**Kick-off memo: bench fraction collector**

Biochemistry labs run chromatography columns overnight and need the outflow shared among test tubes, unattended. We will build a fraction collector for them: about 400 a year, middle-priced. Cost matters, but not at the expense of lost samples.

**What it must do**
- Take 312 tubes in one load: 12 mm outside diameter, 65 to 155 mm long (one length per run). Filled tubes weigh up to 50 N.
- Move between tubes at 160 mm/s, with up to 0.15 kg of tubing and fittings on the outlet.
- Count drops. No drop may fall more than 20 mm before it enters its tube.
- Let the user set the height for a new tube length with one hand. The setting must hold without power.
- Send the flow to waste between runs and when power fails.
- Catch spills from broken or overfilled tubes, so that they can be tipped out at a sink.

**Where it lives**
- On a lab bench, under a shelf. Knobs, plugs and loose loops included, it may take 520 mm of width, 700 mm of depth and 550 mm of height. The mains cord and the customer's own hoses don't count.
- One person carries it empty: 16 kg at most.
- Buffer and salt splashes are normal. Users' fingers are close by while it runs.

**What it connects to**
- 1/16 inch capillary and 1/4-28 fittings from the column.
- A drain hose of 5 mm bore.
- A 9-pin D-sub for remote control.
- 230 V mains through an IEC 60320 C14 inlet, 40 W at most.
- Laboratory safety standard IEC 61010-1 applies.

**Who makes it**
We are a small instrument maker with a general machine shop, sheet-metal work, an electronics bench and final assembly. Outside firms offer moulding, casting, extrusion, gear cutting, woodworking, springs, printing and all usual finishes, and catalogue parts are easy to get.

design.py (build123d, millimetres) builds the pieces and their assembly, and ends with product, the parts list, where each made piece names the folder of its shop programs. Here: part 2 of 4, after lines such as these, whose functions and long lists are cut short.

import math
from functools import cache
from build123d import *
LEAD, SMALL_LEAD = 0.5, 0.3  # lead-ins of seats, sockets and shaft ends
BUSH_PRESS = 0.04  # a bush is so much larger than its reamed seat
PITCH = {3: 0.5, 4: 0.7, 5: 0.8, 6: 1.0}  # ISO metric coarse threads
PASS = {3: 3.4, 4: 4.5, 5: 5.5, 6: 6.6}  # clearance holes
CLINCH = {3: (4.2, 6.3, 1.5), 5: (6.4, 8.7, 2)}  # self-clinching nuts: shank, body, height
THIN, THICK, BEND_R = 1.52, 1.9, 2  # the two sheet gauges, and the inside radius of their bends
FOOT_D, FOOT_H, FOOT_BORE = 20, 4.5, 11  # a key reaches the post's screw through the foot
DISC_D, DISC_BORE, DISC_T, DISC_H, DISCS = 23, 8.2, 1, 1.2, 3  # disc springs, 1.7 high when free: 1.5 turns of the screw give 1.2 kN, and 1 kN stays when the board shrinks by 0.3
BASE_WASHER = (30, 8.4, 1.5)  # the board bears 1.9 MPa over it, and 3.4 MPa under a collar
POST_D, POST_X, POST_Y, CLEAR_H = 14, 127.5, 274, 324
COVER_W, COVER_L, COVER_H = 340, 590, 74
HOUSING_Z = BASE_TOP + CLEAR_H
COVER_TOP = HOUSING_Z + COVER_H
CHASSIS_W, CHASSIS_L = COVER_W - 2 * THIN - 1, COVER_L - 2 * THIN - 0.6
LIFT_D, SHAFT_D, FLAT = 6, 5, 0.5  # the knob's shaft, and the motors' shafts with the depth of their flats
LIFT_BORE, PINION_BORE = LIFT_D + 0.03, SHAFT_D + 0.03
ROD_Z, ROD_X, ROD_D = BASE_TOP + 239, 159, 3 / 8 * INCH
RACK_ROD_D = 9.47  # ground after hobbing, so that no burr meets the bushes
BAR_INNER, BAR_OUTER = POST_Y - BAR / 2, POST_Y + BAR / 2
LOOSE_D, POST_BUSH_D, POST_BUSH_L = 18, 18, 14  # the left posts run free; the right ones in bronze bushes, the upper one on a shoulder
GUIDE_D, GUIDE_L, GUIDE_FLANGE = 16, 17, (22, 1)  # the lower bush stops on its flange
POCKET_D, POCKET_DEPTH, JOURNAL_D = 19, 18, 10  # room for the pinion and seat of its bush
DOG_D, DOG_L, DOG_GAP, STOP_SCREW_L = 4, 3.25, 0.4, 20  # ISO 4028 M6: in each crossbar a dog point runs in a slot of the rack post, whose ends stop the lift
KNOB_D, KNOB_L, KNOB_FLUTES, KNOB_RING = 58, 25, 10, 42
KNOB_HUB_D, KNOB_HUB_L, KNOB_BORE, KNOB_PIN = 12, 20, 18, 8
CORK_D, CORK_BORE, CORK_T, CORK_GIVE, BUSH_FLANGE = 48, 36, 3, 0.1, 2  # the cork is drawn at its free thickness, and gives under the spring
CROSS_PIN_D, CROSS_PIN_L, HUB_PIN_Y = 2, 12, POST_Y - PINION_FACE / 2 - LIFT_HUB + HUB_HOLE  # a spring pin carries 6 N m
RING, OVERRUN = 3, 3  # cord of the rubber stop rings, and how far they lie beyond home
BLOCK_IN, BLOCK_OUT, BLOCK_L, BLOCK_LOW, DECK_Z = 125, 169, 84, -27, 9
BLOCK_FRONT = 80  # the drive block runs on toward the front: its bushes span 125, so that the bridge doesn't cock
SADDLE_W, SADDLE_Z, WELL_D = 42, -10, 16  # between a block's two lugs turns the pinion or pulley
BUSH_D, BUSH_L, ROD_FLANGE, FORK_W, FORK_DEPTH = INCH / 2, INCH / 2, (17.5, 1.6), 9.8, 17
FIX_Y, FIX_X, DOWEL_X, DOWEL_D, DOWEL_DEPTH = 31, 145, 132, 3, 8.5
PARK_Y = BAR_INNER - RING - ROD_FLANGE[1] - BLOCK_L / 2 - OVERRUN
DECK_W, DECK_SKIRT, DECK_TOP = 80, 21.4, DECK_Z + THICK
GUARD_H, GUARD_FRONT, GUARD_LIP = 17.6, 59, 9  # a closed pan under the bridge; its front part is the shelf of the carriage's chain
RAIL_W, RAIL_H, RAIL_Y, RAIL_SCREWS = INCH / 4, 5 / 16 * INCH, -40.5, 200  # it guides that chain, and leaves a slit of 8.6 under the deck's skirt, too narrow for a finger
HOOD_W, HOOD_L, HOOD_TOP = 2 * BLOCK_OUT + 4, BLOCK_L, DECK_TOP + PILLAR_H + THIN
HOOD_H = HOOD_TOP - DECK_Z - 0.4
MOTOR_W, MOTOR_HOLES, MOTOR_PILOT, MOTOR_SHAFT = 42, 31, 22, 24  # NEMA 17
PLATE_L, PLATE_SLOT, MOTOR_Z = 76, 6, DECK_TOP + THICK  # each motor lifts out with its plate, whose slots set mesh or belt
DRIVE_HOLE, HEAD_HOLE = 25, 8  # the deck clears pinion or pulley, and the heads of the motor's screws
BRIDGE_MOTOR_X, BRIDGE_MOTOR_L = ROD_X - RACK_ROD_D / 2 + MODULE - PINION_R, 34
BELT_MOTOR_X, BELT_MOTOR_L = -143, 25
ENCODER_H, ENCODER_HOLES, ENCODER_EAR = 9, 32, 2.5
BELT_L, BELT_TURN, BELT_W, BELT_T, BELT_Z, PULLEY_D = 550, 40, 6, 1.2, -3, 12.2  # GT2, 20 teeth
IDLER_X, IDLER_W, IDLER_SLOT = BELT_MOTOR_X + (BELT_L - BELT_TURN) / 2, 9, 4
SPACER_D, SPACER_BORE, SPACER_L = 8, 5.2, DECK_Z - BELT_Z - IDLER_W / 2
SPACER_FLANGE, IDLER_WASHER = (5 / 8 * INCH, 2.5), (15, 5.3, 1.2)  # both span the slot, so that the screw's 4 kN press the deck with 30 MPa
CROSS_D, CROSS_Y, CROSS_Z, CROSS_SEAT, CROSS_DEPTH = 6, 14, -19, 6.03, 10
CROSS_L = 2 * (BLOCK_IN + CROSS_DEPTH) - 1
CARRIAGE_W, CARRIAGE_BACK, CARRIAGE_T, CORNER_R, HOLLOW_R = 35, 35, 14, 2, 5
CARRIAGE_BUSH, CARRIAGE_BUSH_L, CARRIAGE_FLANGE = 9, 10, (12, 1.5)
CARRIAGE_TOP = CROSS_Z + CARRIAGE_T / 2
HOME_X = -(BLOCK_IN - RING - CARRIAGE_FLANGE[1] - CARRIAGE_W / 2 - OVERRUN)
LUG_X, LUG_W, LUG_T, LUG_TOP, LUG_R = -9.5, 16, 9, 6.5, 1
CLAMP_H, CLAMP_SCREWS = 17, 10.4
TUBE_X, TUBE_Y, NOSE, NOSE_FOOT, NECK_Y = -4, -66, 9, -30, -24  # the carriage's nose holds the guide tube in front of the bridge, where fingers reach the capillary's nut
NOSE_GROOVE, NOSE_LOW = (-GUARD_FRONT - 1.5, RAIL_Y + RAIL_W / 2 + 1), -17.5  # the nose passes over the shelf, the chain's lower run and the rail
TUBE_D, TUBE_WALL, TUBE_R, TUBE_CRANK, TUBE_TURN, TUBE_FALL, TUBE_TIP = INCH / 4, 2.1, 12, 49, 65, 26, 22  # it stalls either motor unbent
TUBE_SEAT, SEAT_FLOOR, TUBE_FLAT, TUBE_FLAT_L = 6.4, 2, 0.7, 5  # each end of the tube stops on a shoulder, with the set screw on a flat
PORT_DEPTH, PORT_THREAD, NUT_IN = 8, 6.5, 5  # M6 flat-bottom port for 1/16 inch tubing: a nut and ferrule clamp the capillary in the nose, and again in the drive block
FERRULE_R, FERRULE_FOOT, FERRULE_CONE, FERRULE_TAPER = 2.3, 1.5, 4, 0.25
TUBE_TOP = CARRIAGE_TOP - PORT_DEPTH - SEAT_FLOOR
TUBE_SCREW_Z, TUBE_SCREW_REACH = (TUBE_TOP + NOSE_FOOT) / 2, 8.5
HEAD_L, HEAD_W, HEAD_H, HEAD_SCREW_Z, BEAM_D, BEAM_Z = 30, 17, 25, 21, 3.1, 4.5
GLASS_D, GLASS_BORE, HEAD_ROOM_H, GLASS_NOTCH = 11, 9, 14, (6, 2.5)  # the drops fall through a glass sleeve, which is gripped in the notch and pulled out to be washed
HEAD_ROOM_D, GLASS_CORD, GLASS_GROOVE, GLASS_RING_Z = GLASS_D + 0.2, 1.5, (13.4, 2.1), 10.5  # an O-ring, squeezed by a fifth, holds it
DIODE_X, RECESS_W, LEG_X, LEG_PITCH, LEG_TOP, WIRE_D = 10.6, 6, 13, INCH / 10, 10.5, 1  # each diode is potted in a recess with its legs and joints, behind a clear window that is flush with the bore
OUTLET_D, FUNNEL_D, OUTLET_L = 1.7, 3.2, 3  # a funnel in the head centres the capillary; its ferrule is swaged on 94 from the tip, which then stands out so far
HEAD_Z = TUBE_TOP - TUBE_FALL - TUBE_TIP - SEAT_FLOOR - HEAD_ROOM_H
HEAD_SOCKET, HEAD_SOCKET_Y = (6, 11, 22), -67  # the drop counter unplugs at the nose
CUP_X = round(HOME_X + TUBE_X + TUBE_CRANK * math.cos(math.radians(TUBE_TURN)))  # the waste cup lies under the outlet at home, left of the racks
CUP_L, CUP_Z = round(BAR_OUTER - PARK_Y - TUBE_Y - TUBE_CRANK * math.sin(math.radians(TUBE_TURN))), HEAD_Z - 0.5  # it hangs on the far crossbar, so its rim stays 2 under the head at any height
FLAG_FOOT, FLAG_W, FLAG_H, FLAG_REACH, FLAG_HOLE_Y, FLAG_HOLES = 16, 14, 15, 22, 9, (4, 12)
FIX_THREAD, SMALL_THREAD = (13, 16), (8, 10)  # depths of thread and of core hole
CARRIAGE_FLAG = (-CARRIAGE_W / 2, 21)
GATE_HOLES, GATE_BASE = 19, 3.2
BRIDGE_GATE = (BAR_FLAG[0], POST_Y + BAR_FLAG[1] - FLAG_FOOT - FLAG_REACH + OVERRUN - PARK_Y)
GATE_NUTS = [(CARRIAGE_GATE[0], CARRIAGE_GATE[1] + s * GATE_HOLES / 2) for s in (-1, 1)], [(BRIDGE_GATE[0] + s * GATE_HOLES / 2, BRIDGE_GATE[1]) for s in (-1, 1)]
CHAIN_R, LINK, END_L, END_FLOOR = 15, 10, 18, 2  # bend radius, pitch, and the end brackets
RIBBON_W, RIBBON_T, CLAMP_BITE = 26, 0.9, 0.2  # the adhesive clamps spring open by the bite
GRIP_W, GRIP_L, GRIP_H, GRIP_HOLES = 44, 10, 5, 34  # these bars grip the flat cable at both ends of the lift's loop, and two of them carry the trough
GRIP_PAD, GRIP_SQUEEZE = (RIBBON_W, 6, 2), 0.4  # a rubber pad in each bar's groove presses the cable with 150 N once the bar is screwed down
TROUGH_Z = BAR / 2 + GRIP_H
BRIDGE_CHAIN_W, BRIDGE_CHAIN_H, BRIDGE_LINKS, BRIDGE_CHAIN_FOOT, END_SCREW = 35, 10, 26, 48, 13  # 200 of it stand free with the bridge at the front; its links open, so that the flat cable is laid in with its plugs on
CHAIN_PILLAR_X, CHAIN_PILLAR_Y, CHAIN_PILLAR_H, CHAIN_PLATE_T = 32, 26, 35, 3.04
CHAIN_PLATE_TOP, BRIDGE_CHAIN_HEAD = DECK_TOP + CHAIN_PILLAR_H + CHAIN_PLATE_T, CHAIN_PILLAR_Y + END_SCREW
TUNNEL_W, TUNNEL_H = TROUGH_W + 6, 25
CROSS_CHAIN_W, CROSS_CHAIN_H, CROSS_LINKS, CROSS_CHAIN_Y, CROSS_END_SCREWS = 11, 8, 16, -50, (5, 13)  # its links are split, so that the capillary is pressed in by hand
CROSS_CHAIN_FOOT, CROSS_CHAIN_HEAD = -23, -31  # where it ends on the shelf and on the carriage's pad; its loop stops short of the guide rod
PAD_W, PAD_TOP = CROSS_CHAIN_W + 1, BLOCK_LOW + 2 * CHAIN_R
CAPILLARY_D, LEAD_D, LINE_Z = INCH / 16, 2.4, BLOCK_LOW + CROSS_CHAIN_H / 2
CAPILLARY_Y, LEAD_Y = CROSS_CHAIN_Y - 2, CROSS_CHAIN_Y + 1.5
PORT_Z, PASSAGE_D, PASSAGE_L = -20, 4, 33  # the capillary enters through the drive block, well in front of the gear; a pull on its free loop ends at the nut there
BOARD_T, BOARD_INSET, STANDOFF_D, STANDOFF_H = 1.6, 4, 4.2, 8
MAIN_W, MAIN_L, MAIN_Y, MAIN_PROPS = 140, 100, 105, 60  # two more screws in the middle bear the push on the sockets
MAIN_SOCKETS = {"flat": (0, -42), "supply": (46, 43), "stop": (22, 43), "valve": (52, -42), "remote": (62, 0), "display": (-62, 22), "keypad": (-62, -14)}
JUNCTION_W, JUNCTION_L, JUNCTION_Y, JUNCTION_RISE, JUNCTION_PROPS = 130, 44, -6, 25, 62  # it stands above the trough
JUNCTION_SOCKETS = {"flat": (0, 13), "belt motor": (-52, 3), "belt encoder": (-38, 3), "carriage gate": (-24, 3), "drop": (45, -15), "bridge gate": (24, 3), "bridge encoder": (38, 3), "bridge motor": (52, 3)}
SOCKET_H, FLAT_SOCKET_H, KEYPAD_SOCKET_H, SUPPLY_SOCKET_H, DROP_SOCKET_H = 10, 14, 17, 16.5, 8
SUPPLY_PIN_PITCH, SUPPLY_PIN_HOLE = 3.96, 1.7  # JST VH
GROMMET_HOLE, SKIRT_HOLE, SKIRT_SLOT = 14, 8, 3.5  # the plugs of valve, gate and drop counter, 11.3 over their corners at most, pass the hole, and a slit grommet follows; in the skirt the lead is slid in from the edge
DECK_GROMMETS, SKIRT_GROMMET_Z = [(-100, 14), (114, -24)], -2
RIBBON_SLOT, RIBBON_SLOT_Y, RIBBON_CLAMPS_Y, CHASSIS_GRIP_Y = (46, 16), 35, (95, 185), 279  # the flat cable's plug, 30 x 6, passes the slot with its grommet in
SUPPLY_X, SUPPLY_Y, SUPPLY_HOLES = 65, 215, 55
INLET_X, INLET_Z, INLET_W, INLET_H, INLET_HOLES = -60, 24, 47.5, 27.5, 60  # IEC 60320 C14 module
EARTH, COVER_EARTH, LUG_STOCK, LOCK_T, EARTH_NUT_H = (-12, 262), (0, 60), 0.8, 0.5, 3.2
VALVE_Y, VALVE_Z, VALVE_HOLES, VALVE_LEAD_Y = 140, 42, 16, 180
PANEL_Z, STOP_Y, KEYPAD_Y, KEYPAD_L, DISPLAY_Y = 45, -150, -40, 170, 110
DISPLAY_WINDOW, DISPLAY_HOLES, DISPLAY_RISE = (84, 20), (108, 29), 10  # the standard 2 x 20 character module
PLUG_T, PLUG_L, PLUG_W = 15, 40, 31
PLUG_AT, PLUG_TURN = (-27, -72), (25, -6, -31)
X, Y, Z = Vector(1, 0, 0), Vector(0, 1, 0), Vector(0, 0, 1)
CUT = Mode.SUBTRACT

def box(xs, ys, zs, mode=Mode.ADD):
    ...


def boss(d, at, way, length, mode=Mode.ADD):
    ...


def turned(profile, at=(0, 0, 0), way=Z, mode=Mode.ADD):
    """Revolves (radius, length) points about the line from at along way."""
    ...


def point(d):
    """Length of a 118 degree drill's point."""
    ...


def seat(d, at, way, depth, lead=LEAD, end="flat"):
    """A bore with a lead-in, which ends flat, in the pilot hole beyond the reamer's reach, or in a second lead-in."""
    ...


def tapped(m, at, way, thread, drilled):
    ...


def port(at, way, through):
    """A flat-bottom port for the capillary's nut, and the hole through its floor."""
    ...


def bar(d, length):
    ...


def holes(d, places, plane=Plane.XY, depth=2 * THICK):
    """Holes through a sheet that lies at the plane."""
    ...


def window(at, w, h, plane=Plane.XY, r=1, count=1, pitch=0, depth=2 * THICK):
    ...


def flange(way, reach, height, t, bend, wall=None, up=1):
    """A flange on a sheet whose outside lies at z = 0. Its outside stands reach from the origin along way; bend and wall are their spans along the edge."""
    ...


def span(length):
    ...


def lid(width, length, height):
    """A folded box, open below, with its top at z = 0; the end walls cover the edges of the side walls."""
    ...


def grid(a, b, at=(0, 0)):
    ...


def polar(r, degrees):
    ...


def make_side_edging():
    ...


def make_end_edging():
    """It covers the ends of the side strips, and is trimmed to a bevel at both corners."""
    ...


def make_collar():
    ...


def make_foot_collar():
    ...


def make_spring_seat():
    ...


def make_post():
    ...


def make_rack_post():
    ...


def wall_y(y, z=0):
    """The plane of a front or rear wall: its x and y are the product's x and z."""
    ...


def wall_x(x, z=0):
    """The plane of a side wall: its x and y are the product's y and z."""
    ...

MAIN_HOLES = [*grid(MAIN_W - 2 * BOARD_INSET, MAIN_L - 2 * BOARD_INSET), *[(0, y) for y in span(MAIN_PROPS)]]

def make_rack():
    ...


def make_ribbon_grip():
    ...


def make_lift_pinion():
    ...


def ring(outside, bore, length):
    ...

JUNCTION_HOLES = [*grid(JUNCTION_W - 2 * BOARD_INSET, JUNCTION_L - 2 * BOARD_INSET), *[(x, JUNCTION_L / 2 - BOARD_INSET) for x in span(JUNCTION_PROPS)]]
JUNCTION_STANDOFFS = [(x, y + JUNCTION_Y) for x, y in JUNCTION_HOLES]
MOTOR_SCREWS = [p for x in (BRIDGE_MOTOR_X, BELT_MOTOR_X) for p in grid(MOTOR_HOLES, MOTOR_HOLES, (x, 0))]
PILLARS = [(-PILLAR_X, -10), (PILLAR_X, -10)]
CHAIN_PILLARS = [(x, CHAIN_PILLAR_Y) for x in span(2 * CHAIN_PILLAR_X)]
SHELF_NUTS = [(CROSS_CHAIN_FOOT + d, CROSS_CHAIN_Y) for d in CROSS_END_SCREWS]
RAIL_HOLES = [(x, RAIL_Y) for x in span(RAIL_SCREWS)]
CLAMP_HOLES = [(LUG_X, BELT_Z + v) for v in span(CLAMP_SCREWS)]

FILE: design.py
DECK_DOWELS, DECK_DOWEL_D = grid(2 * DOWEL_X, 2 * FIX_Y), 3.1
DRIVER_HOLES, DRIVER_D = [(HOME_X + x, z - DECK_TOP) for x, z in CLAMP_HOLES], 7  # a driver reaches the belt clamp at home
BLOCK_SCREWS, SKIRT_L = grid(2 * FIX_X, 2 * FIX_Y), 2 * (BLOCK_IN - 3)


def make_belt_guard():
    outer = BEND_R + THIN
    with BuildPart() as guard:
        box(span(2 * BLOCK_OUT), (outer - GUARD_FRONT, DECK_W / 2 - outer), (0, THIN))
        flange(Y, DECK_W / 2, GUARD_H, THIN, span(SKIRT_L))
        flange(-Y, GUARD_FRONT, GUARD_LIP, THIN, (-BLOCK_OUT, SKIRT_L / 2))
        holes(PASS[3], BLOCK_SCREWS + RAIL_HOLES)
        holes(CLINCH[3][0], SHELF_NUTS)
    return guard.part


def make_chain_rail():
    with BuildPart() as rail:
        box(span(SKIRT_L), span(RAIL_W), (0, RAIL_H))
        holes(3, [(x, 0) for x in span(RAIL_SCREWS)], depth=RAIL_H)
    return rail.part


def make_deck():
    """It lies flat on both end blocks, and has a skirt on each side between them."""
    front = wall_y(-DECK_W / 2)
    with BuildPart() as deck:
        with BuildSketch():
            Rectangle(2 * BLOCK_OUT, DECK_W - 2 * (BEND_R + THICK))
            with GridLocations(BLOCK_IN + BLOCK_OUT, 0, 2, 1):
                RectangleRounded(BLOCK_OUT - BLOCK_IN, DECK_W, 1.5)
        extrude(amount=-THICK)
        for s in (-1, 1):
            flange(Y * s, DECK_W / 2, DECK_SKIRT, THICK, span(SKIRT_L), up=-1)
        holes(DRIVE_HOLE, [(BRIDGE_MOTOR_X, 0), (BELT_MOTOR_X, 0)])
        holes(HEAD_HOLE, MOTOR_SCREWS)
        holes(PASS[4], BLOCK_SCREWS)
        holes(DECK_DOWEL_D, DECK_DOWELS)
        holes(STANDOFF_D, JUNCTION_STANDOFFS + GATE_NUTS[0] + GATE_NUTS[1])
        holes(3, PILLARS + CHAIN_PILLARS)
        holes(GROMMET_HOLE, DECK_GROMMETS)
        x, z = DECK_GROMMETS[1][0], SKIRT_GROMMET_Z - DECK_TOP
        holes(SKIRT_HOLE, [(x, z)], front)
        window((x, -DECK_SKIRT), SKIRT_SLOT, 2 * (DECK_SKIRT + z), front)
        window((IDLER_X, 0), 5.2 + IDLER_SLOT, 5.2, r=3)
        x, z = DRIVER_HOLES[0]
        window((x, z - DRIVER_D / 2), DRIVER_D, 2 * DRIVER_D, front, r=DRIVER_D)
        holes(DRIVER_D, DRIVER_HOLES[1:], front)
    return deck.part


def make_chain_plate():
    """It spans the trough on two pillars, and carries the moving end of the bridge's chain."""
    with BuildPart() as plate:
        with BuildSketch():
            RectangleRounded(2 * CHAIN_PILLAR_X + 12, END_L, 2)
        extrude(amount=CHAIN_PLATE_T)
        holes(PASS[3], [(x, 0) for x, _ in CHAIN_PILLARS])
        holes(3, [(x, 0) for x in span(GRIP_HOLES)])
    return plate.part


def make_motor_plate():
    with BuildPart() as plate:
        with BuildSketch():
            RectangleRounded(MOTOR_W, PLATE_L, 2)
        extrude(amount=THICK)
        holes(MOTOR_PILOT + 0.3, [(0, 0)])  # NEMA 17
        holes(PASS[3], grid(MOTOR_HOLES, MOTOR_HOLES))
        for y in span(2 * FIX_Y):
            window((0, y), PASS[4] + PLATE_SLOT, PASS[4], r=PASS[4])
    return plate.part


def make_hood():
    with BuildPart() as hood:
        lid(HOOD_W, HOOD_L, HOOD_H)
        holes(PASS[3], PILLARS)
        window((0, -HOOD_H), TUNNEL_W, 2 * TUNNEL_H, wall_y(-HOOD_L / 2), r=2)  # the trough passes through both walls, the chain's upper run through the far one
        window((0, HOOD_L / 2), TUNNEL_W, 20, r=2, depth=HOOD_H)
        window((BRIDGE_GATE[0], -HOOD_H), 6, 44, wall_y(HOOD_L / 2), r=3)
    return hood.part


def end_block(front):
    """What both ends of the bridge share, as the right-hand one lies; the origin is on the long rod."""
    inner = BLOCK_IN - ROD_X
    with BuildPart() as block:
        with BuildSketch(Plane.XY.offset(BLOCK_LOW)):
            with Locations(((BLOCK_IN + BLOCK_OUT) / 2 - ROD_X, (BLOCK_L / 2 - front) / 2)):
                RectangleRounded(BLOCK_OUT - BLOCK_IN, BLOCK_L / 2 + front, CORNER_R)
        extrude(amount=DECK_Z - BLOCK_LOW)
        box((inner, BLOCK_OUT - ROD_X), span(SADDLE_W), (SADDLE_Z, DECK_Z), CUT)
        boss(WELL_D, (BRIDGE_MOTOR_X - ROD_X, 0, BLOCK_LOW), Z, SADDLE_Z - BLOCK_LOW, CUT)
        for s in (-1, 1):
            tapped(4, (FIX_X - ROD_X, s * FIX_Y, DECK_Z), -Z, *FIX_THREAD)
            tapped(3, (FIX_X - ROD_X, s * FIX_Y, BLOCK_LOW), Z, *SMALL_THREAD)
            seat(DOWEL_D, (DOWEL_X - ROD_X, s * FIX_Y, DECK_Z), -Z, DOWEL_DEPTH, lead=SMALL_LEAD, end="reamed")
            seat(CROSS_SEAT, (inner, s * CROSS_Y, CROSS_Z), X, CROSS_DEPTH, end="reamed")
    return block.part


CROSS_SCREW_X = BLOCK_IN + CROSS_DEPTH / 2


def make_drive_block():
    with BuildPart() as block:
        add(end_block(BLOCK_FRONT))
        seat(BUSH_D, (0, -BLOCK_FRONT, 0), Y, BLOCK_FRONT + BLOCK_L / 2, end="lead")
        port((BLOCK_OUT - ROD_X, CAPILLARY_Y, PORT_Z), -X, BLOCK_OUT - BLOCK_IN)
        turned([(0, 0), (PASSAGE_D / 2 + LEAD, 0), (PASSAGE_D / 2, LEAD), (PASSAGE_D / 2, PASSAGE_L), (0, PASSAGE_L + point(PASSAGE_D))], (BLOCK_IN - ROD_X, CAPILLARY_Y, PORT_Z), X, CUT)
        for s in (-1, 1):
            boss(3, (CROSS_SCREW_X - ROD_X, s * CROSS_Y, SADDLE_Z), -Z, SADDLE_Z - CROSS_Z, CUT)
    return block.part


def make_fork_block():
    with BuildPart() as block:
        add(end_block(BLOCK_L / 2))
        box((BLOCK_OUT - ROD_X - FORK_DEPTH, BLOCK_OUT - ROD_X), span(BLOCK_L), span(FORK_W), CUT)
    return block.part


def make_cross_rod():
    with BuildPart() as rod:
        bar(CROSS_D, CROSS_L)
    return rod.part


def make_idler_spacer():
    """Its flange lies under the deck, and its neck on the idler's inner race."""
    rim, t = SPACER_FLANGE
    with BuildPart() as spacer:
        turned([(0, 0), (SPACER_D / 2, 0), (SPACER_D / 2, SPACER_L - t), (rim / 2, SPACER_L - t), (rim / 2, SPACER_L), (0, SPACER_L)])
        boss(SPACER_BORE, (0, 0, 0), Z, SPACER_L, CUT)
    return spacer.part


CARRIAGE_FLAG_SCREWS = [(CARRIAGE_FLAG[0] + d, CARRIAGE_FLAG[1] + FLAG_HOLE_Y) for d in FLAG_HOLES]
LUG_Y = -PULLEY_D / 2  # the face that the belt lies on


PAD_SCREWS = [(CROSS_CHAIN_HEAD + d, CROSS_CHAIN_Y) for d in CROSS_END_SCREWS]
CRANK_WAY, TUBE_SCREW_WAY = Vector(*polar(1, TUBE_TURN)), Vector(*polar(1, TUBE_TURN - 90))


def carriage_outline():
    """Body, nose, and the wing that carries the pad for the chain."""
    half, left, right, front = CARRIAGE_W / 2, TUBE_X - NOSE, TUBE_X + NOSE, TUBE_Y - NOSE
    near, far = (CROSS_CHAIN_Y + v for v in span(PAD_W))
    inside = [(right, NECK_Y - half + right), (left, near), (-half, far)]
    way = TUBE_SCREW_WAY  # one corner of the nose is cut square to the set screw
    cut = (TUBE_X + (TUBE_SCREW_REACH + NOSE * way.Y) / way.X, front), (right, TUBE_Y + (TUBE_SCREW_REACH - NOSE * way.X) / way.Y)
    with BuildSketch() as outline:
        Polygon((half, CARRIAGE_BACK), (-half, CARRIAGE_BACK), inside[2], (CROSS_CHAIN_HEAD, far), (CROSS_CHAIN_HEAD, near), inside[1], (left, front),
                *cut, inside[0], (half, NECK_Y), align=None)
        hollow = lambda v: any(math.dist((v.X, v.Y), p) < 0.01 for p in inside)
        fillet([v for v in outline.vertices() if not hollow(v)], CORNER_R)
        fillet([v for v in outline.vertices() if hollow(v)], HOLLOW_R)
    return outline.sketch


def make_carriage():
    """The origin is over the middle of the carriage's body, level with the long rods."""
    low = CARRIAGE_TOP - CARRIAGE_T
    with BuildPart() as carriage:
        extrude(Pos(0, 0, NOSE_FOOT) * carriage_outline(), CARRIAGE_TOP - NOSE_FOOT)
        for ys, z in ((NOSE_GROOVE, NOSE_LOW), ((NOSE_GROOVE[1], CARRIAGE_BACK), low)):
            box((CROSS_CHAIN_HEAD, CARRIAGE_W / 2), ys, (NOSE_FOOT, z), CUT)
        for place, size, top in (((LUG_X, LUG_Y + LUG_T / 2), (LUG_W, LUG_T, LUG_R), LUG_TOP), ((CROSS_CHAIN_HEAD + END_L / 2, CROSS_CHAIN_Y), (END_L, PAD_W, CORNER_R), PAD_TOP)):
            with BuildSketch(Plane.XY.offset(CARRIAGE_TOP)):
                with Locations(place):
                    RectangleRounded(*size)
            extrude(amount=top - CARRIAGE_TOP)
        for s in (-1, 1):
            seat(CARRIAGE_BUSH, (-CARRIAGE_W / 2, s * CROSS_Y, CROSS_Z), X, CARRIAGE_W, end="lead" if s < 0 else "flat")
        seat(TUBE_SEAT, (TUBE_X, TUBE_Y, NOSE_FOOT), Z, TUBE_TOP - NOSE_FOOT)
        port((TUBE_X, TUBE_Y, CARRIAGE_TOP), -Z, CARRIAGE_TOP - TUBE_TOP)
        boss(4, (TUBE_X, TUBE_Y, TUBE_SCREW_Z), TUBE_SCREW_WAY, TUBE_SCREW_REACH, CUT)
        for x, z in CLAMP_HOLES:
            boss(3, (x, LUG_Y, z), Y, LUG_T, CUT)
        for places, z in ((CARRIAGE_FLAG_SCREWS, CARRIAGE_TOP), (PAD_SCREWS, PAD_TOP)):
            for x, y in places:
                tapped(3, (x, y, z), -Z, *SMALL_THREAD)
    return carriage.part


def make_belt_clamp():
    with BuildPart() as clamp:
        with BuildSketch():
            RectangleRounded(LUG_W, CLAMP_H, 2)
        extrude(amount=THICK)
        holes(PASS[3], [(0, v) for v in span(CLAMP_SCREWS)])
    return clamp.part


def make_home_flag():
    """The blade stands about y = 0 and runs on beyond the foot along +x."""
    with BuildPart() as flag:
        box((0, FLAG_FOOT), (BEND_R + THICK / 2, FLAG_W), (0, THICK))
        flange(-Y, THICK / 2, FLAG_H, THICK, (0, FLAG_FOOT), (0, FLAG_FOOT + FLAG_REACH))
        fillet(flag.edges().filter_by(Axis.Y).group_by(Axis.X)[-1], 1.5)
        holes(PASS[3], [(x, FLAG_HOLE_Y) for x in FLAG_HOLES])
    return flag.part


TUBE_FLATS = [(0, TUBE_SCREW_Z - TUBE_TOP), (TUBE_CRANK, HEAD_Z + HEAD_SCREW_Z - TUBE_TOP)]


def make_guide_tube():
    """Cranked, so that the drop head passes under the knob's shaft to the last column."""
    with BuildPart() as tube:
        with BuildLine(Plane.XZ) as path:
            FilletPolyline((0, 0), (0, -TUBE_FALL), (TUBE_CRANK, -TUBE_FALL), (TUBE_CRANK, -TUBE_FALL - TUBE_TIP), radius=TUBE_R)
        with BuildSketch():
            Circle(TUBE_D / 2)
            Circle(TUBE_D / 2 - TUBE_WALL, mode=CUT)
        sweep(path=path.line)
        for x, z in TUBE_FLATS:
            box((x - TUBE_D, x + TUBE_D), (-TUBE_D, TUBE_FLAT - TUBE_D / 2), [z + v for v in span(TUBE_FLAT_L)], CUT)
    return tube.part


def diode_recess():
    """The room for a diode in the head's +x end; it is open at the top, where the wires leave."""
    with BuildPart() as recess:
        boss(RECESS_W, (DIODE_X, 0, BEAM_Z), X, HEAD_L / 2 - DIODE_X)
        box((DIODE_X, HEAD_L / 2), span(RECESS_W), (BEAM_Z, HEAD_H))
    return recess.part


def make_drop_head():
    """The light crosses it along x, in line with the guide tube's crank."""
    with BuildPart() as head:
        with BuildSketch():
            RectangleRounded(HEAD_L, HEAD_W, CORNER_R)
        extrude(amount=HEAD_H)
        seat(HEAD_ROOM_D, (0, 0, 0), Z, HEAD_ROOM_H)
        boss(GLASS_GROOVE[0], (0, 0, GLASS_RING_Z - GLASS_GROOVE[1] / 2), Z, GLASS_GROOVE[1], CUT)
        box(span(GLASS_NOTCH[0]), span(HEAD_W), (0, GLASS_NOTCH[1]), CUT)
        seat(TUBE_SEAT, (0, 0, HEAD_H), -Z, HEAD_H - HEAD_ROOM_H - SEAT_FLOOR)
        turned([(0, 0), (FUNNEL_D / 2, 0), (FUNNEL_D / 2, LEAD), (0, LEAD + point(FUNNEL_D))], (0, 0, HEAD_ROOM_H + SEAT_FLOOR), -Z, CUT)
        boss(OUTLET_D, (0, 0, HEAD_ROOM_H), Z, SEAT_FLOOR, CUT)
        boss(BEAM_D, (-HEAD_L / 2, 0, BEAM_Z), X, HEAD_L, CUT)
        with PolarLocations(0, 2):
            add(diode_recess(), mode=CUT)
        boss(3, (0, 0, HEAD_SCREW_Z), -Y, HEAD_W, CUT)
    return head.part


def board(width, length, places):
    with BuildPart() as plate:
        with BuildSketch():
            Rectangle(width, length)
            with Locations(*places):
                Circle(1.6, mode=CUT)
        extrude(amount=BOARD_T)
    return plate.part


def make_main_board():
    x, y = MAIN_SOCKETS["supply"]
    with BuildPart() as main_board:
        add(board(MAIN_W, MAIN_L, MAIN_HOLES))
        holes(SUPPLY_PIN_HOLE, [(x + v, y) for v in span(SUPPLY_PIN_PITCH)])
    return main_board.part


def make_bridge_board():
    return board(JUNCTION_W, JUNCTION_L, JUNCTION_HOLES)


# Standard parts

@cache
def make_screw(kind, m, length):
    """pan: ISO 7045, button: ISO 7380, cap: ISO 4762, sunk: ISO 10642, set: ISO 4026."""
    r, tip = m / 2, 0.1 * m
    shank = [(0, -length), (r - tip, -length), (r, tip - length)]
    d, h = {"pan": {3: (5.6, 2.4), 4: (8, 3.1), 5: (9.5, 3.7)}, "button": {3: (5.7, 1.65), 5: (9.5, 2.75), 6: (10.5, 3.3)}, "cap": {3: (5.5, 3), 4: (7, 4), 6: (10, 6)}, "sunk": {3: (6.72, 1.86)}}.get(kind, {}).get(m, (m, 0))
    with BuildPart() as screw:
        if kind == "set":
            turned([*shank, (r, 0), (0, 0)])
        elif kind == "sunk":
            turned([*shank, (r, -h), (d / 2, 0), (0, 0)])
        else:
            turned([*shank, (r, 0), (d / 2, 0), (d / 2, h), (0, h)])
            fillet(screw.edges().sort_by(Axis.Z)[-1], h * {"pan": 0.6, "button": 0.85, "cap": 0.1}[kind])
        top = 0 if kind in ("set", "sunk") else h
        with BuildSketch(Plane.XY.offset(top)):
            if kind == "pan":
                Rectangle(0.8 * m, 0.2 * m)
                Rectangle(0.2 * m, 0.8 * m)
            else:
                RegularPolygon({"set": 0.25, "cap": 0.41}.get(kind, 0.3) * m, 6, major_radius=False)
        extrude(amount=-0.4 * m, mode=CUT)
    return screw.part


@cache
def make_nut(bore, flats, height):
    with BuildPart() as nut:
        with BuildSketch():
            RegularPolygon(flats / 2, 6, major_radius=False)
            Circle(bore / 2, mode=CUT)
        extrude(amount=height)
    return nut.part


def make_lock_nut():
    m, flats, height, top = 5, 8, 4.7, 6.2
    with BuildPart() as nut:
        add(make_nut(m, flats, height))
        turned([(m / 2, height), (0.47 * flats, height), (0.4 * flats, top), (m / 2, top)])
    return nut.part


@cache
def make_clinch_nut(m):
    shank, body, height = CLINCH[m]
    with BuildPart() as nut:
        turned([(m / 2, -0.9), (shank / 2, -0.9), (shank / 2, 0), (body / 2, 0), (body / 2, height), (m / 2, height)])
    return nut.part


def make_pin(d, length, lead=SMALL_LEAD):
    with BuildPart() as pin:
        turned([(0, 0), (d / 2 - lead, 0), (d / 2, lead), (d / 2, length - lead), (d / 2 - lead, length), (0, length)])
    return pin.part


def make_foot():
    with BuildPart() as foot:
        turned([(FOOT_BORE / 2, 0), (FOOT_D / 2, 0), (0.44 * FOOT_D, -FOOT_H), (FOOT_BORE / 2, -FOOT_H)])
    return foot.part


def make_disc_spring():
    """As it sits, its inner edge on z = 0."""
    inside, outside, land = DISC_BORE / 2, DISC_D / 2, 0.6
    with BuildPart() as disc:
        turned([(inside, 0), (inside + land, 0), (outside, DISC_H - DISC_T), (outside, DISC_H), (outside - land, DISC_H), (inside, DISC_T)])
    return disc.part


def make_stop_screw():
    with BuildPart() as screw:
        add(make_screw("set", 6, STOP_SCREW_L - DOG_L))
        boss(DOG_D, (0, 0, -STOP_SCREW_L), Z, DOG_L)
    return screw.part


def make_cross_pin():
    """ISO 8752, about its middle; the slit is left out"""
    with BuildPart() as pin:
        add(make_pin(CROSS_PIN_D, CROSS_PIN_L, 0.2).moved(Pos(0, 0, -CROSS_PIN_L / 2)))
        Hole(0.3 * CROSS_PIN_D)
    return pin.part


def make_o_ring(bore, cord):
    """As it sits, stretched on its rod or sleeve."""
    with BuildPart() as o_ring:
        Torus((bore + cord) / 2, cord / 2)
    return o_ring.part


def make_bush(seat_d, bore, length, flange=None):
    """It enters its seat toward -z, chamfered end first; z = 0 is its other end, or the face of its flange that stops it."""
    inside, outside = bore / 2, (seat_d + BUSH_PRESS) / 2
    rim, t = flange or (0, 0)
    top = [(outside, 0), (rim / 2, 0), (rim / 2, t)] if flange else [(outside, 0)]
    with BuildPart() as bush:
        turned([(inside, t), (inside, t - length), (outside - SMALL_LEAD, t - length), (outside, t - length + 2 * SMALL_LEAD), *top])
    return bush.part


def make_grommet(hole, t):
    """Its groove takes a sheet from z = 0 to t; it is slit along one side to go round the lead, which is left out"""
    r, bore = hole / 2, 0.3 * hole
    with BuildPart() as grommet:
        turned([(bore, -1), (1.25 * r, -1), (1.25 * r, 0), (r, 0), (r, t), (1.25 * r, t), (1.25 * r, t + 1), (bore, t + 1)])
    return grommet.part


def make_slot_grommet():
    length, width = RIBBON_SLOT
    with BuildPart() as grommet:
        for z, height, rim, mode in ((-1, 1, 3, Mode.ADD), (0, THICK, 0, Mode.ADD), (THICK, 1, 3, Mode.ADD), (-1, THICK + 2, -4, CUT)):
            with BuildSketch(Plane.XY.offset(z)):
                SlotOverall(length + rim, width + rim)
            extrude(amount=height, mode=mode)
    return grommet.part


# Bought units

def make_knob():
    with BuildPart() as knob:
        with BuildSketch() as outline:
            Circle(KNOB_D / 2)
            with PolarLocations(KNOB_D / 2 + 11, KNOB_FLUTES):
                Circle(13, mode=CUT)
            fillet(outline.vertices(), 4)
        extrude(amount=KNOB_L)
        fillet(knob.edges().group_by(Axis.Z)[-1], 2)
        seat(KNOB_RING, (0, 0, KNOB_L), -Z, 0.5, lead=SMALL_LEAD)
        boss(KNOB_HUB_D, (0, 0, 0), Z, KNOB_HUB_L, CUT)
        holes(2 * CROSS_PIN_D, [(0, KNOB_PIN)], wall_x(0), depth=KNOB_D)  # a punch reaches the hub's pin from both sides
    return knob.part


def make_knob_hub():
    """It is moulded into the knob; its knurl is left out"""
    with BuildPart() as hub:
        boss(KNOB_HUB_D, (0, 0, 0), Z, KNOB_HUB_L)
        seat(LIFT_BORE, (0, 0, 0), Z, KNOB_BORE)
        holes(CROSS_PIN_D, [(0, KNOB_PIN)], wall_x(0), depth=KNOB_HUB_D)
    return hub.part


MOTOR_TAPS = grid(MOTOR_HOLES, MOTOR_HOLES)
ENCODER_TAPS = [(0, v) for v in span(ENCODER_HOLES)]


def make_stator(length):
    """The face lies at z = 0, the body above it; the lead's socket is on -x."""
    with BuildPart() as motor:
        for z, height, corner in ((0, 7, 3.5), (7, length - 15, 6), (length - 8, 8, 3.5)):
            with BuildSketch(Plane.XY.offset(z)) as section:
                Rectangle(MOTOR_W, MOTOR_W)
                chamfer(section.vertices(), corner)
            extrude(amount=height)
        boss(MOTOR_PILOT, (0, 0, 0), -Z, 2)
        box((-MOTOR_W / 2 - 6, -MOTOR_W / 2), span(16), (length - 8, length - 1))
        boss(SHAFT_D + 0.06, (0, 0, -2), Z, length + 2, CUT)
        boss(22.4, (0, 0, 6.8), Z, length - 13.6, CUT)
        for x, y in MOTOR_TAPS:
            boss(3, (x, y, 0), Z, 5.5, CUT)
        for x, y in ENCODER_TAPS:
            boss(3, (x, y, length), -Z, 5, CUT)
    return motor.part


def make_rotor(length):
    with BuildPart() as rotor:
        boss(SHAFT_D, (0, 0, -MOTOR_SHAFT), Z, MOTOR_SHAFT + length + 7)
        boss(22, (0, 0, 7), Z, length - 14)
        box((-SHAFT_D, FLAT - SHAFT_D / 2), span(SHAFT_D), (-MOTOR_SHAFT, -4), CUT)
    return rotor.part


def make_encoder():
    with BuildPart() as encoder:
        with BuildSketch():
            SlotCenterToCenter(ENCODER_HOLES, 8, rotation=90)
            with Locations(*ENCODER_TAPS):
                Circle(PASS[3] / 2, mode=CUT)
        extrude(amount=ENCODER_EAR)
        boss(25, (0, 0, 0), Z, ENCODER_H)
        box((-19, 0), span(12), (0, ENCODER_H))
        boss(21, (0, 0, 1.5), Z, ENCODER_H - 2.5, CUT)
        boss(SHAFT_D + 1, (0, 0, 0), Z, 2, CUT)
    return encoder.part


def make_encoder_wheel():
    with BuildPart() as wheel:
        turned([(SHAFT_D / 2, 2), (10, 2), (10, 2.6), (4.5, 2.6), (4.5, 7), (SHAFT_D / 2, 7)])
    return wheel.part


PULLEY_SCREW_Z = 7.5


def make_pulley():
    """The belt runs about z = 0, the hub is above."""
    with BuildPart() as pulley:
        turned([(PINION_BORE / 2, -5), (8, -5), (8, -3.5), (PULLEY_D / 2, -3.5), (PULLEY_D / 2, 3.5), (8, 3.5), (8, 11), (PINION_BORE / 2, 11)])
        boss(3, (0, 0, PULLEY_SCREW_Z), -X, 8, CUT)
    return pulley.part


def make_idler():
    with BuildPart() as idler:
        turned([(3.53, -4.25), (9, -4.25), (9, -3.5), (PULLEY_D / 2, -3.5), (PULLEY_D / 2, 3.5), (9, 3.5), (9, 4.25), (3.53, 4.25), (3.53, 1.05), (4.5, 1.05), (4.5, -1.05), (3.53, -1.05)])
    return idler.part

def make_idler_race():
    with BuildPart() as race:
        turned([(2.52, -IDLER_W / 2), (3.5, -IDLER_W / 2), (3.5, -1), (4.45, -1), (4.45, 1), (3.5, 1), (3.5, IDLER_W / 2), (2.52, IDLER_W / 2)])
    return race.part


def make_belt():
    with BuildPart() as belt:
        with BuildSketch():
            SlotCenterToCenter(IDLER_X - BELT_MOTOR_X, PULLEY_D + 2 * BELT_T)
            SlotCenterToCenter(IDLER_X - BELT_MOTOR_X, PULLEY_D, mode=CUT)
        extrude(amount=BELT_W / 2, both=True)
    return belt.part


def make_gate():
    """A flag passes along y between its two towers."""
    with BuildPart() as gate:
        with BuildSketch():
            SlotCenterToCenter(GATE_HOLES, 6.4)
            with GridLocations(GATE_HOLES, 0, 2, 1):
                Circle(1.65, mode=CUT)
        extrude(amount=GATE_BASE)
        box(span(12.4), span(6.4), (0, 11))
        box(span(3.4), span(6.4), (3.6, 11), CUT)
    return gate.part


def make_diode():
    """A 3 mm infrared diode or phototransistor as it lies in the head's +x end, its legs bent up."""
    with BuildPart() as diode:
        boss(3, (DIODE_X, 0, BEAM_Z), -X, 4.5)
        fillet(diode.edges().sort_by(Axis.X)[0], 1.4)
        boss(3.8, (DIODE_X, 0, BEAM_Z), X, 1)
        for y in span(LEG_PITCH):
            box((DIODE_X, LEG_X), (y - 0.25, y + 0.25), (BEAM_Z - 0.25, BEAM_Z + 0.25))
            box((LEG_X - 0.25, LEG_X + 0.25), (y - 0.25, y + 0.25), (BEAM_Z - 0.25, LEG_TOP))
    return diode.part


def make_lead_potting():
    """It fills a recess round the diode's legs, their joints and the ends of both wires."""
    with BuildPart() as potting:
        add(diode_recess())
        add(make_diode(), mode=CUT)
        for y in span(LEG_PITCH):
            boss(WIRE_D, (LEG_X, y, LEG_TOP), Z, HEAD_H, CUT)
    return potting.part


def make_window_potting():
    """It is cast against a PTFE plug in the head's bore, and leaves no pocket before the lens."""
    with BuildPart() as potting:
        boss(BEAM_D, (0, 0, BEAM_Z), X, DIODE_X - 3.3)
        boss(HEAD_ROOM_D, (0, 0, 0), Z, HEAD_H, CUT)
        add(make_diode(), mode=CUT)
    return potting.part


def make_ferrule():
    """It stands on the floor of a port whose mouth is at z = 0; once swaged, it stays on the capillary."""
    bore, shoulder = CAPILLARY_D / 2 - 0.02, FERRULE_FOOT - PORT_DEPTH
    with BuildPart() as ferrule:
        turned([(bore, -PORT_DEPTH), (FERRULE_R, -PORT_DEPTH), (FERRULE_R, shoulder), (FERRULE_R - FERRULE_TAPER * FERRULE_CONE, shoulder + FERRULE_CONE), (bore, shoulder + FERRULE_CONE)])
    return ferrule.part


def make_capillary_nut():
    """Its cone closes the ferrule while its head is still clear of the port's mouth."""
    bore, mouth, head = OUTLET_D / 2, FERRULE_R - FERRULE_TAPER * (PORT_DEPTH - NUT_IN - FERRULE_FOOT), (1.5, 9.5)
    with BuildPart() as nut:
        turned([(mouth, -NUT_IN), (2.6, -NUT_IN), (3, 0.4 - NUT_IN), (3, head[0]), (4.5, head[0]), (4.5, head[1]), (bore, head[1]), (bore, (mouth - bore) / FERRULE_TAPER - NUT_IN)])
        with BuildSketch(Plane.XY.offset(head[0])):
            with PolarLocations(4.7, 12):
                Circle(0.6)
        extrude(amount=head[1], mode=CUT)
    return nut.part


def make_drain_barb():
    with BuildPart() as barb:
        add(make_nut(3.2, 8, 5))
        turned([(1.6, -5), (2.6, -5), (3, -4.6), (3, 5), (2.5, 5), (2.5, 10), (3.1, 10), (2.3, 15), (1.6, 15)])
    return barb.part


def make_socket(ways):
    """A JST XH header with its keyed plug in it; only the header is soldered, and the plug pulls out"""
    with BuildPart() as socket:
        box(span(2.5 * ways + 2.4), span(5.8), (0, 7))
        box(span(2.5 * ways + 0.7), span(4.1), (7, SOCKET_H))
    return socket.part


def make_supply_socket():
    """A two-way JST VH header with its latching plug on it; only the header is soldered, and the plug pulls off"""
    with BuildPart() as socket:
        box(span(7.9), (-4.8, 2), (0, SUPPLY_SOCKET_H))
        box(span(5.5), (2, 3.7), (0, 11))
    return socket.part


def make_drop_socket():
    """A four-way JST PH header with its keyed plug in it; only the header is soldered, and the plug pulls out"""
    with BuildPart() as socket:
        box(span(9.9), (-2.8, 1.7), (0, 6))
        box(span(9.8), (-2.3, 1.2), (6, DROP_SOCKET_H))
    return socket.part


def make_keypad_socket():
    """An eight-way latching header with the plug that is crimped to the keypad's film tail; only the header is soldered, and the plug pulls out"""
    with BuildPart() as socket:
        box(span(22.8), span(5.1), (0, 11.8))
        box(span(7.6), (-4.1, 0), (4, 11.8))
        box(span(20.5), span(2.6), (11.8, KEYPAD_SOCKET_H))
    return socket.part


def make_flat_socket():
    """A 20-way box header with its keyed plug in it; only the header is soldered, and the plug pulls out"""
    with BuildPart() as socket:
        box(span(33), span(9), (0, 9))
        box(span(30), span(6), (9, FLAT_SOCKET_H))
    return socket.part


def make_ribbon_clamp():
    with BuildPart() as clamp:
        box(span(RIBBON_W + 12), span(12), (0, 2.5))
        box(span(RIBBON_W + 0.5), span(12), (0, RIBBON_T - CLAMP_BITE), CUT)
    return clamp.part


def make_grip_pad():
    """It is drawn at its free thickness, and so stands in the cable by its squeeze."""
    with BuildPart() as pad:
        box(span(GRIP_PAD[0]), span(GRIP_PAD[1]), (0, GRIP_PAD[2]))
    return pad.part


def make_tube_clip():
    """Each line snaps in from above."""
    with BuildPart() as clip:
        box(span(12), span(10), (0, 1))
        box(span(5), span(9), (1, 6))
        for d, y in ((CAPILLARY_D, CAPILLARY_Y - CROSS_CHAIN_Y), (LEAD_D, LEAD_Y - CROSS_CHAIN_Y)):
            boss(d, (-3, y, LINE_Z - BLOCK_LOW), X, 6, CUT)
            box(span(5), (y - 0.35 * d, y + 0.35 * d), (LINE_Z - BLOCK_LOW, 6), CUT)
    return clip.part


def make_bridge_chain_end():
    """The first link snaps between its cheeks at y = 0, and the flat cable is tied down on its saddle."""
    with BuildPart() as end:
        box(span(GRIP_HOLES + 8), (-END_L, 0), (0, END_FLOOR))
        box(span(BRIDGE_CHAIN_W), (-8, 0), (0, BRIDGE_CHAIN_H))
        box(span(RIBBON_W + 2), (-8, 0), (END_FLOOR, BRIDGE_CHAIN_H), CUT)
        box(span(RIBBON_W), (-END_L, -10), (0, (BRIDGE_CHAIN_H - RIBBON_T) / 2))
        holes(PASS[3], [(x, -END_SCREW) for x in span(GRIP_HOLES)])
    return end.part


def make_cross_chain_end():
    """The first link snaps between its cheeks at x = 0."""
    with BuildPart() as end:
        box((0, END_L), span(CROSS_CHAIN_W), (0, CROSS_CHAIN_H))
        box((0, END_L), span(CROSS_CHAIN_W - 3.6), (END_FLOOR + LEAD, CROSS_CHAIN_H), CUT)
        for x in CROSS_END_SCREWS:
            seat(PASS[3], (x, 0, END_FLOOR + LEAD), -Z, END_FLOOR + LEAD, lead=(6.72 - PASS[3]) / 2)
    return end.part


def make_head_socket():
    """A sealed four-way socket in its holder, which sticks on x = 0, with the drop counter's keyed plug in it from below; the plug pulls out"""
    t, width, length = HEAD_SOCKET
    with BuildPart() as socket:
        box((-t, 0), span(width), (6, length))
        box((0.5 - t, -0.5), span(width - 2), (0, 6))
    return socket.part


def make_lead_clip():
    """It snaps onto the guide tube, which runs along z, and holds the drop counter's leads on -x."""
    with BuildPart() as clip:
        with BuildSketch():
            Circle(TUBE_D / 2 + 1)
            with Locations((-TUBE_D / 2 - 2, 0)):
                RectangleRounded(6, 8, 1.5)
                Rectangle(3, 5.6, mode=CUT)
            Circle(TUBE_D / 2, mode=CUT)
            with Locations((TUBE_D / 2, 0)):
                Rectangle(TUBE_D, 0.85 * TUBE_D, mode=CUT)
        extrude(amount=3, both=True)
    return clip.part


def make_supply():
    with BuildPart() as supply:
        box((-35.5, 49.5), span(82), (0, 30))
        box((-49.5, -35.5), span(82), (0, 5))
        box((-49.5, -35.5), span(50), (5, 18))
        for x in span(SUPPLY_HOLES):
            boss(3, (x, 0, 0), Z, 5.5, CUT)
    return supply.part


def make_inlet():
    """Its flange lies on z = 0, socket, fuse drawer and switch face +z."""
    with BuildPart() as inlet:
        box(span(INLET_W - 0.7), span(INLET_H - 0.7), (-28, 0))
        chamfer(inlet.edges().filter_by(Axis.Z), 1)
        with BuildSketch():
            RectangleRounded(INLET_HOLES + 10, INLET_H + 4, 5)
            with GridLocations(INLET_HOLES, 0, 2, 1):
                Circle(PASS[3] / 2, mode=CUT)
        extrude(amount=3)
        box((-22, -6), span(24), (-13, 3), CUT)
        for x, y in ((-16, -7), (-16, 7), (-12, 0)):
            box((x - 2, x + 2), (y - 1, y + 1), (-13, -1))
        box((-3, 6), span(24), (3, 4))
        box((10, 21), span(18), (3, 6))
    return inlet.part


def make_earth_lug():
    with BuildPart() as lug:
        add(ring(8, 4.3, LUG_STOCK))
        box((3, 14), span(4), (0, LUG_STOCK))
        box((8, 14), span(4), (0, 3.6))
    return lug.part


def make_gland():
    with BuildPart() as gland:
        add(make_nut(6.1, 15, 3.5))
        turned([(3.05, -8), (6, -8), (6, 5.5), (8.35, 5.5), (8.35, 17), (6, 22), (3.05, 22)])
    return gland.part


def make_stop_button():
    with BuildPart() as button:
        turned([(0, -30), (7, -30), (7, -14), (8, -14), (8, 0), (10, 0), (10, 2), (9, 3), (7, 3), (7, 5), (0, 5.5)])
    return button.part


def make_keypad():
    with BuildPart() as keypad:
        with BuildSketch():
            RectangleRounded(KEYPAD_L, 42, 3)
        extrude(amount=1)
        with BuildSketch(Plane.XY.offset(1)):
            with GridLocations(18, 18, 8, 2):
                RectangleRounded(13, 13, 2)
        extrude(amount=0.6)
    return keypad.part


def make_display():
    """Its board lies under z = 0, the bezel above."""
    with BuildPart() as display:
        add(board(116, 37, grid(*DISPLAY_HOLES)).moved(Pos(0, 0, -BOARD_T)))
        box(span(97), span(27), (0, 8))
        box(span(14), span(6), (-BOARD_T - SOCKET_H, -BOARD_T))
    return display.part


def make_valve():
    """It is screwed down on z = 0; the coil hangs along -y, the outlet points to +z, inlet and waste to both sides."""
    with BuildPart() as valve:
        box(span(24), span(22), (0, 22))
        boss(19, (0, -11, 11), -Y, 26)
        boss(8, (0, 0, 22), Z, 12)
        boss(8, (-24, 0, 11), X, 48)
        boss(1.6, (-24, 0, 11), X, 48, CUT)
        boss(1.6, (0, 0, 11), Z, 23, CUT)
        for x in span(VALVE_HOLES):
            boss(3, (x, 0, 0), Z, 8, CUT)
    return valve.part


def make_plug_hood():
    """D-sub 9 hood: its mouth is at y = 0, the cable leaves its +x side at the back."""
    with BuildPart() as hood:
        with BuildSketch(Plane.YZ):
            Polygon((0, -PLUG_W / 2), (PLUG_L - 10, -PLUG_W / 2), (PLUG_L, -7), (PLUG_L, 7), (PLUG_L - 10, PLUG_W / 2), (0, PLUG_W / 2), align=None)
        extrude(amount=PLUG_T / 2, both=True)
        chamfer([e for e in hood.edges().filter_by(Axis.X, reverse=True) if e.center().Y > 1], 2.5)
    return hood.part


def make_plug_shell():
    with BuildPart() as shell:
        box(span(12.5), (-1, 0), span(PLUG_W - 2))
        with BuildSketch(wall_y(-1)) as mouth:
            Trapezoid(18, 9, 80, rotation=90)
            fillet(mouth.vertices(), 2.5)
        extrude(amount=6)
        extrude(offset(mouth.sketch, -0.5, mode=Mode.PRIVATE), 6, mode=CUT)
        for z in span(25):
            boss(3, (0, -1, z), -Y, 1.5)
    return shell.part


def at(x, y, z, way=Z, x_dir=None):
    """The place of a piece whose z points along way."""
    return Location(Plane((x, y, z), x_dir=x_dir or (Y if abs(way.X) else X), z_dir=way))


def copies(name, count, first=1):
    return [f"{name}-{k}" for k in range(first, first + count)]


def female(m, places, z0, z1):
    return [{"male": False, "d": m, "pitch": PITCH[m], "from": [x, y, z0], "to": [x, y, z1]} for x, y in places]


def put(names, way, travel, **more):
    """A step of the assembly: these copies come from that side."""
    return {"put": [names] if isinstance(names, str) else names, "from": list(way), "travel": travel, **more}


def laid(body, place, radius, *corners):
    """Points of a cable that runs straight between these corners and rounds each of them."""
    corners = [(place * Pos(*c)).position for c in corners]
    ways = [(b - a).normalized() for a, b in zip(corners, corners[1:])]
    points = [(corners[0], ways[0])]
    for corner, before, after in zip(corners[1:], ways, ways[1:]):
        back = radius * math.tan(math.radians(before.get_angle(after)) / 2)
        points += [(corner - before * back, before), (corner + after * back, after)]
    points.append((corners[-1], ways[-1]))
    return [[body, list(p), list(way)] for k, (p, way) in enumerate(points) if k == 0 or (p - points[k - 1][0]).length > 0.5]


def hung(body, first, last, *points):
    """Points of a cable that hangs in a free curve, which starts along first and ends along last."""
    points = [Vector(p) for p in points]
    ways = [first, *[(b - a).normalized() + (c - b).normalized() for a, b, c in zip(points, points[1:], points[2:])], last]
    return [[body, list(p), list(Vector(way).normalized())] for p, way in zip(points, ways)]


def rolled(fixed, moving, foot, head, way, links):
    """Points of a line in an energy chain, which leaves both its ends along way; the loop rides with the moving end."""
    r, run = (head.Z - foot.Z) / 2, (head - foot).dot(way)
    low = foot + way * (links * LINK - math.pi * r + run) / 2
    loop = [(low + Z * r + way * v + Z * u, way * -u / r + Z * v / r) for u, v in (polar(r, turn) for turn in range(180, -1, -45))]
    return [[fixed, list(foot), list(way)], *[[moving, list(p), list(heading)] for p, heading in loop], [moving, list(head), list(-way)]]


def cable(d, finish, *stretches):
    return {"d": d, "finish": finish, "through": [p for stretch in stretches for p in stretch]}


def twin(d, colours, *stretches):
    """The two cores of a lead, side by side."""
    return [cable(d, f"{colour} rubber", *[[[body, [v + s * 0.4 * d for v in p], way] for body, p, way in stretch] for stretch in stretches]) for s, colour in zip((-1, 1), colours)]


if __name__ == "__main__":
    housing, frame, bridge = Pos(0, 0, HOUSING_Z), Pos(0, 0, ROD_Z), Pos(0, PARK_Y, ROD_Z)
    slide = bridge * Pos(HOME_X, 0, 0)
    crank = slide * Pos(TUBE_X, TUBE_Y, TUBE_TOP) * Rot(0, 0, TUBE_TURN)
    head = crank * Pos(TUBE_CRANK, 0, HEAD_Z - TUBE_TOP)
    head_ends, cup = (head, head * Rot(0, 0, 180)), frame * Pos(CUP_X, BAR_OUTER - CUP_L, CUP_Z)
    ports = bridge * at(BLOCK_OUT, CAPILLARY_Y, PORT_Z, X), slide * Pos(TUBE_X, TUBE_Y, CARRIAGE_TOP)
    bridge_chain = frame * Pos(0, BRIDGE_CHAIN_FOOT, TROUGH_Z + THIN), bridge * Pos(0, BRIDGE_CHAIN_HEAD, CHAIN_PLATE_TOP)
    cross_chain = bridge * Pos(CROSS_CHAIN_FOOT, CROSS_CHAIN_Y, BLOCK_LOW), slide * Pos(CROSS_CHAIN_HEAD, CROSS_CHAIN_Y, PAD_TOP)
    bridge_motor, belt_motor = bridge * Pos(BRIDGE_MOTOR_X, 0, MOTOR_Z), bridge * at(BELT_MOTOR_X, 0, MOTOR_Z, x_dir=-X)
    motor_backs = bridge_motor * Pos(0, 0, BRIDGE_MOTOR_L), belt_motor * Pos(0, 0, BELT_MOTOR_L)
    main, junction = housing * Pos(0, MAIN_Y, STANDOFF_H), bridge * Pos(0, JUNCTION_Y, DECK_Z + JUNCTION_RISE)
    on_main = lambda name, turn=0: main * Pos(*MAIN_SOCKETS[name], BOARD_T) * Rot(0, 0, turn)
    on_junction = lambda name, turn=0: junction * Pos(*JUNCTION_SOCKETS[name], BOARD_T) * Rot(0, 0, turn)
    left, right, rear = -COVER_W / 2, COVER_W / 2, CHASSIS_L / 2
    plug_hood, plug_turn = make_plug_hood(), Rot(0, 0, PLUG_TURN[2]) * Rot(PLUG_TURN[0], PLUG_TURN[1], 0)
    plug = Pos(*PLUG_AT, COVER_TOP - (plug_turn * plug_hood).bounding_box().min.Z) * plug_turn
    earths = housing * at(*EARTH, 0), housing * at(COVER_EARTH[0], COVER_L / 2, COVER_EARTH[1], -Y, -X)
    # The mains earth lies between serrated washers under a nut of its own; the bonds to supply and cover go on top, under a second nut
    on_sheets = earths[0] * Pos(0, 0, THICK), earths[1] * Pos(0, 0, THIN)
    bond_z = 2 * LOCK_T + LUG_STOCK + EARTH_NUT_H
    on_lugs = [on_sheets[0] * Pos(0, 0, z) for z in (LOCK_T + LUG_STOCK, bond_z + 2 * LUG_STOCK)] + [on_sheets[1] * Pos(0, 0, LOCK_T + LUG_STOCK)]

    top_collar, foot_collar, post, rack_post, foot, rack = make_collar(), make_foot_collar(), make_post(), make_rack_post(), make_foot(), make_rack()
    side_edging, end_edging, base_washer, disc, spring_seat = make_side_edging(), make_end_edging(), ring(*BASE_WASHER), make_disc_spring(), make_spring_seat()
    stop_screw, cross_pin, grip_pad, ferrule, capillary_nut = make_stop_screw(), make_cross_pin(), make_grip_pad(), make_ferrule(), make_capillary_nut()
    lift_pinion, cross_rod, flag, gate, diode = make_lift_pinion(), make_cross_rod(), make_home_flag(), make_gate(), make_diode()
    encoder, wheel, flat_socket, ribbon_clamp, lug = make_encoder(), make_encoder_wheel(), make_flat_socket(), make_ribbon_clamp(), make_earth_lug()
    grip, tube_clip, bridge_chain_end, cross_chain_end = make_ribbon_grip(), make_tube_clip(), make_bridge_chain_end(), make_cross_chain_end()
    post_bush, lower_bush = make_bush(POST_BUSH_D, POST_D + 0.06, POST_BUSH_L), make_bush(GUIDE_D, POST_D + 0.06, GUIDE_L, GUIDE_FLANGE)
    shaft_bush, rod_bush = make_bush(JOURNAL_D, LIFT_D + 0.06, 6, (14, BUSH_FLANGE)), make_bush(BUSH_D, ROD_D, BUSH_L, ROD_FLANGE)
    carriage_bush = make_bush(CARRIAGE_BUSH, CROSS_D + 0.04, CARRIAGE_BUSH_L, CARRIAGE_FLANGE)
    rod_ring, cross_ring, grommet = make_o_ring(RACK_ROD_D, RING), make_o_ring(CROSS_D, RING), make_grommet(GROMMET_HOLE, THICK)
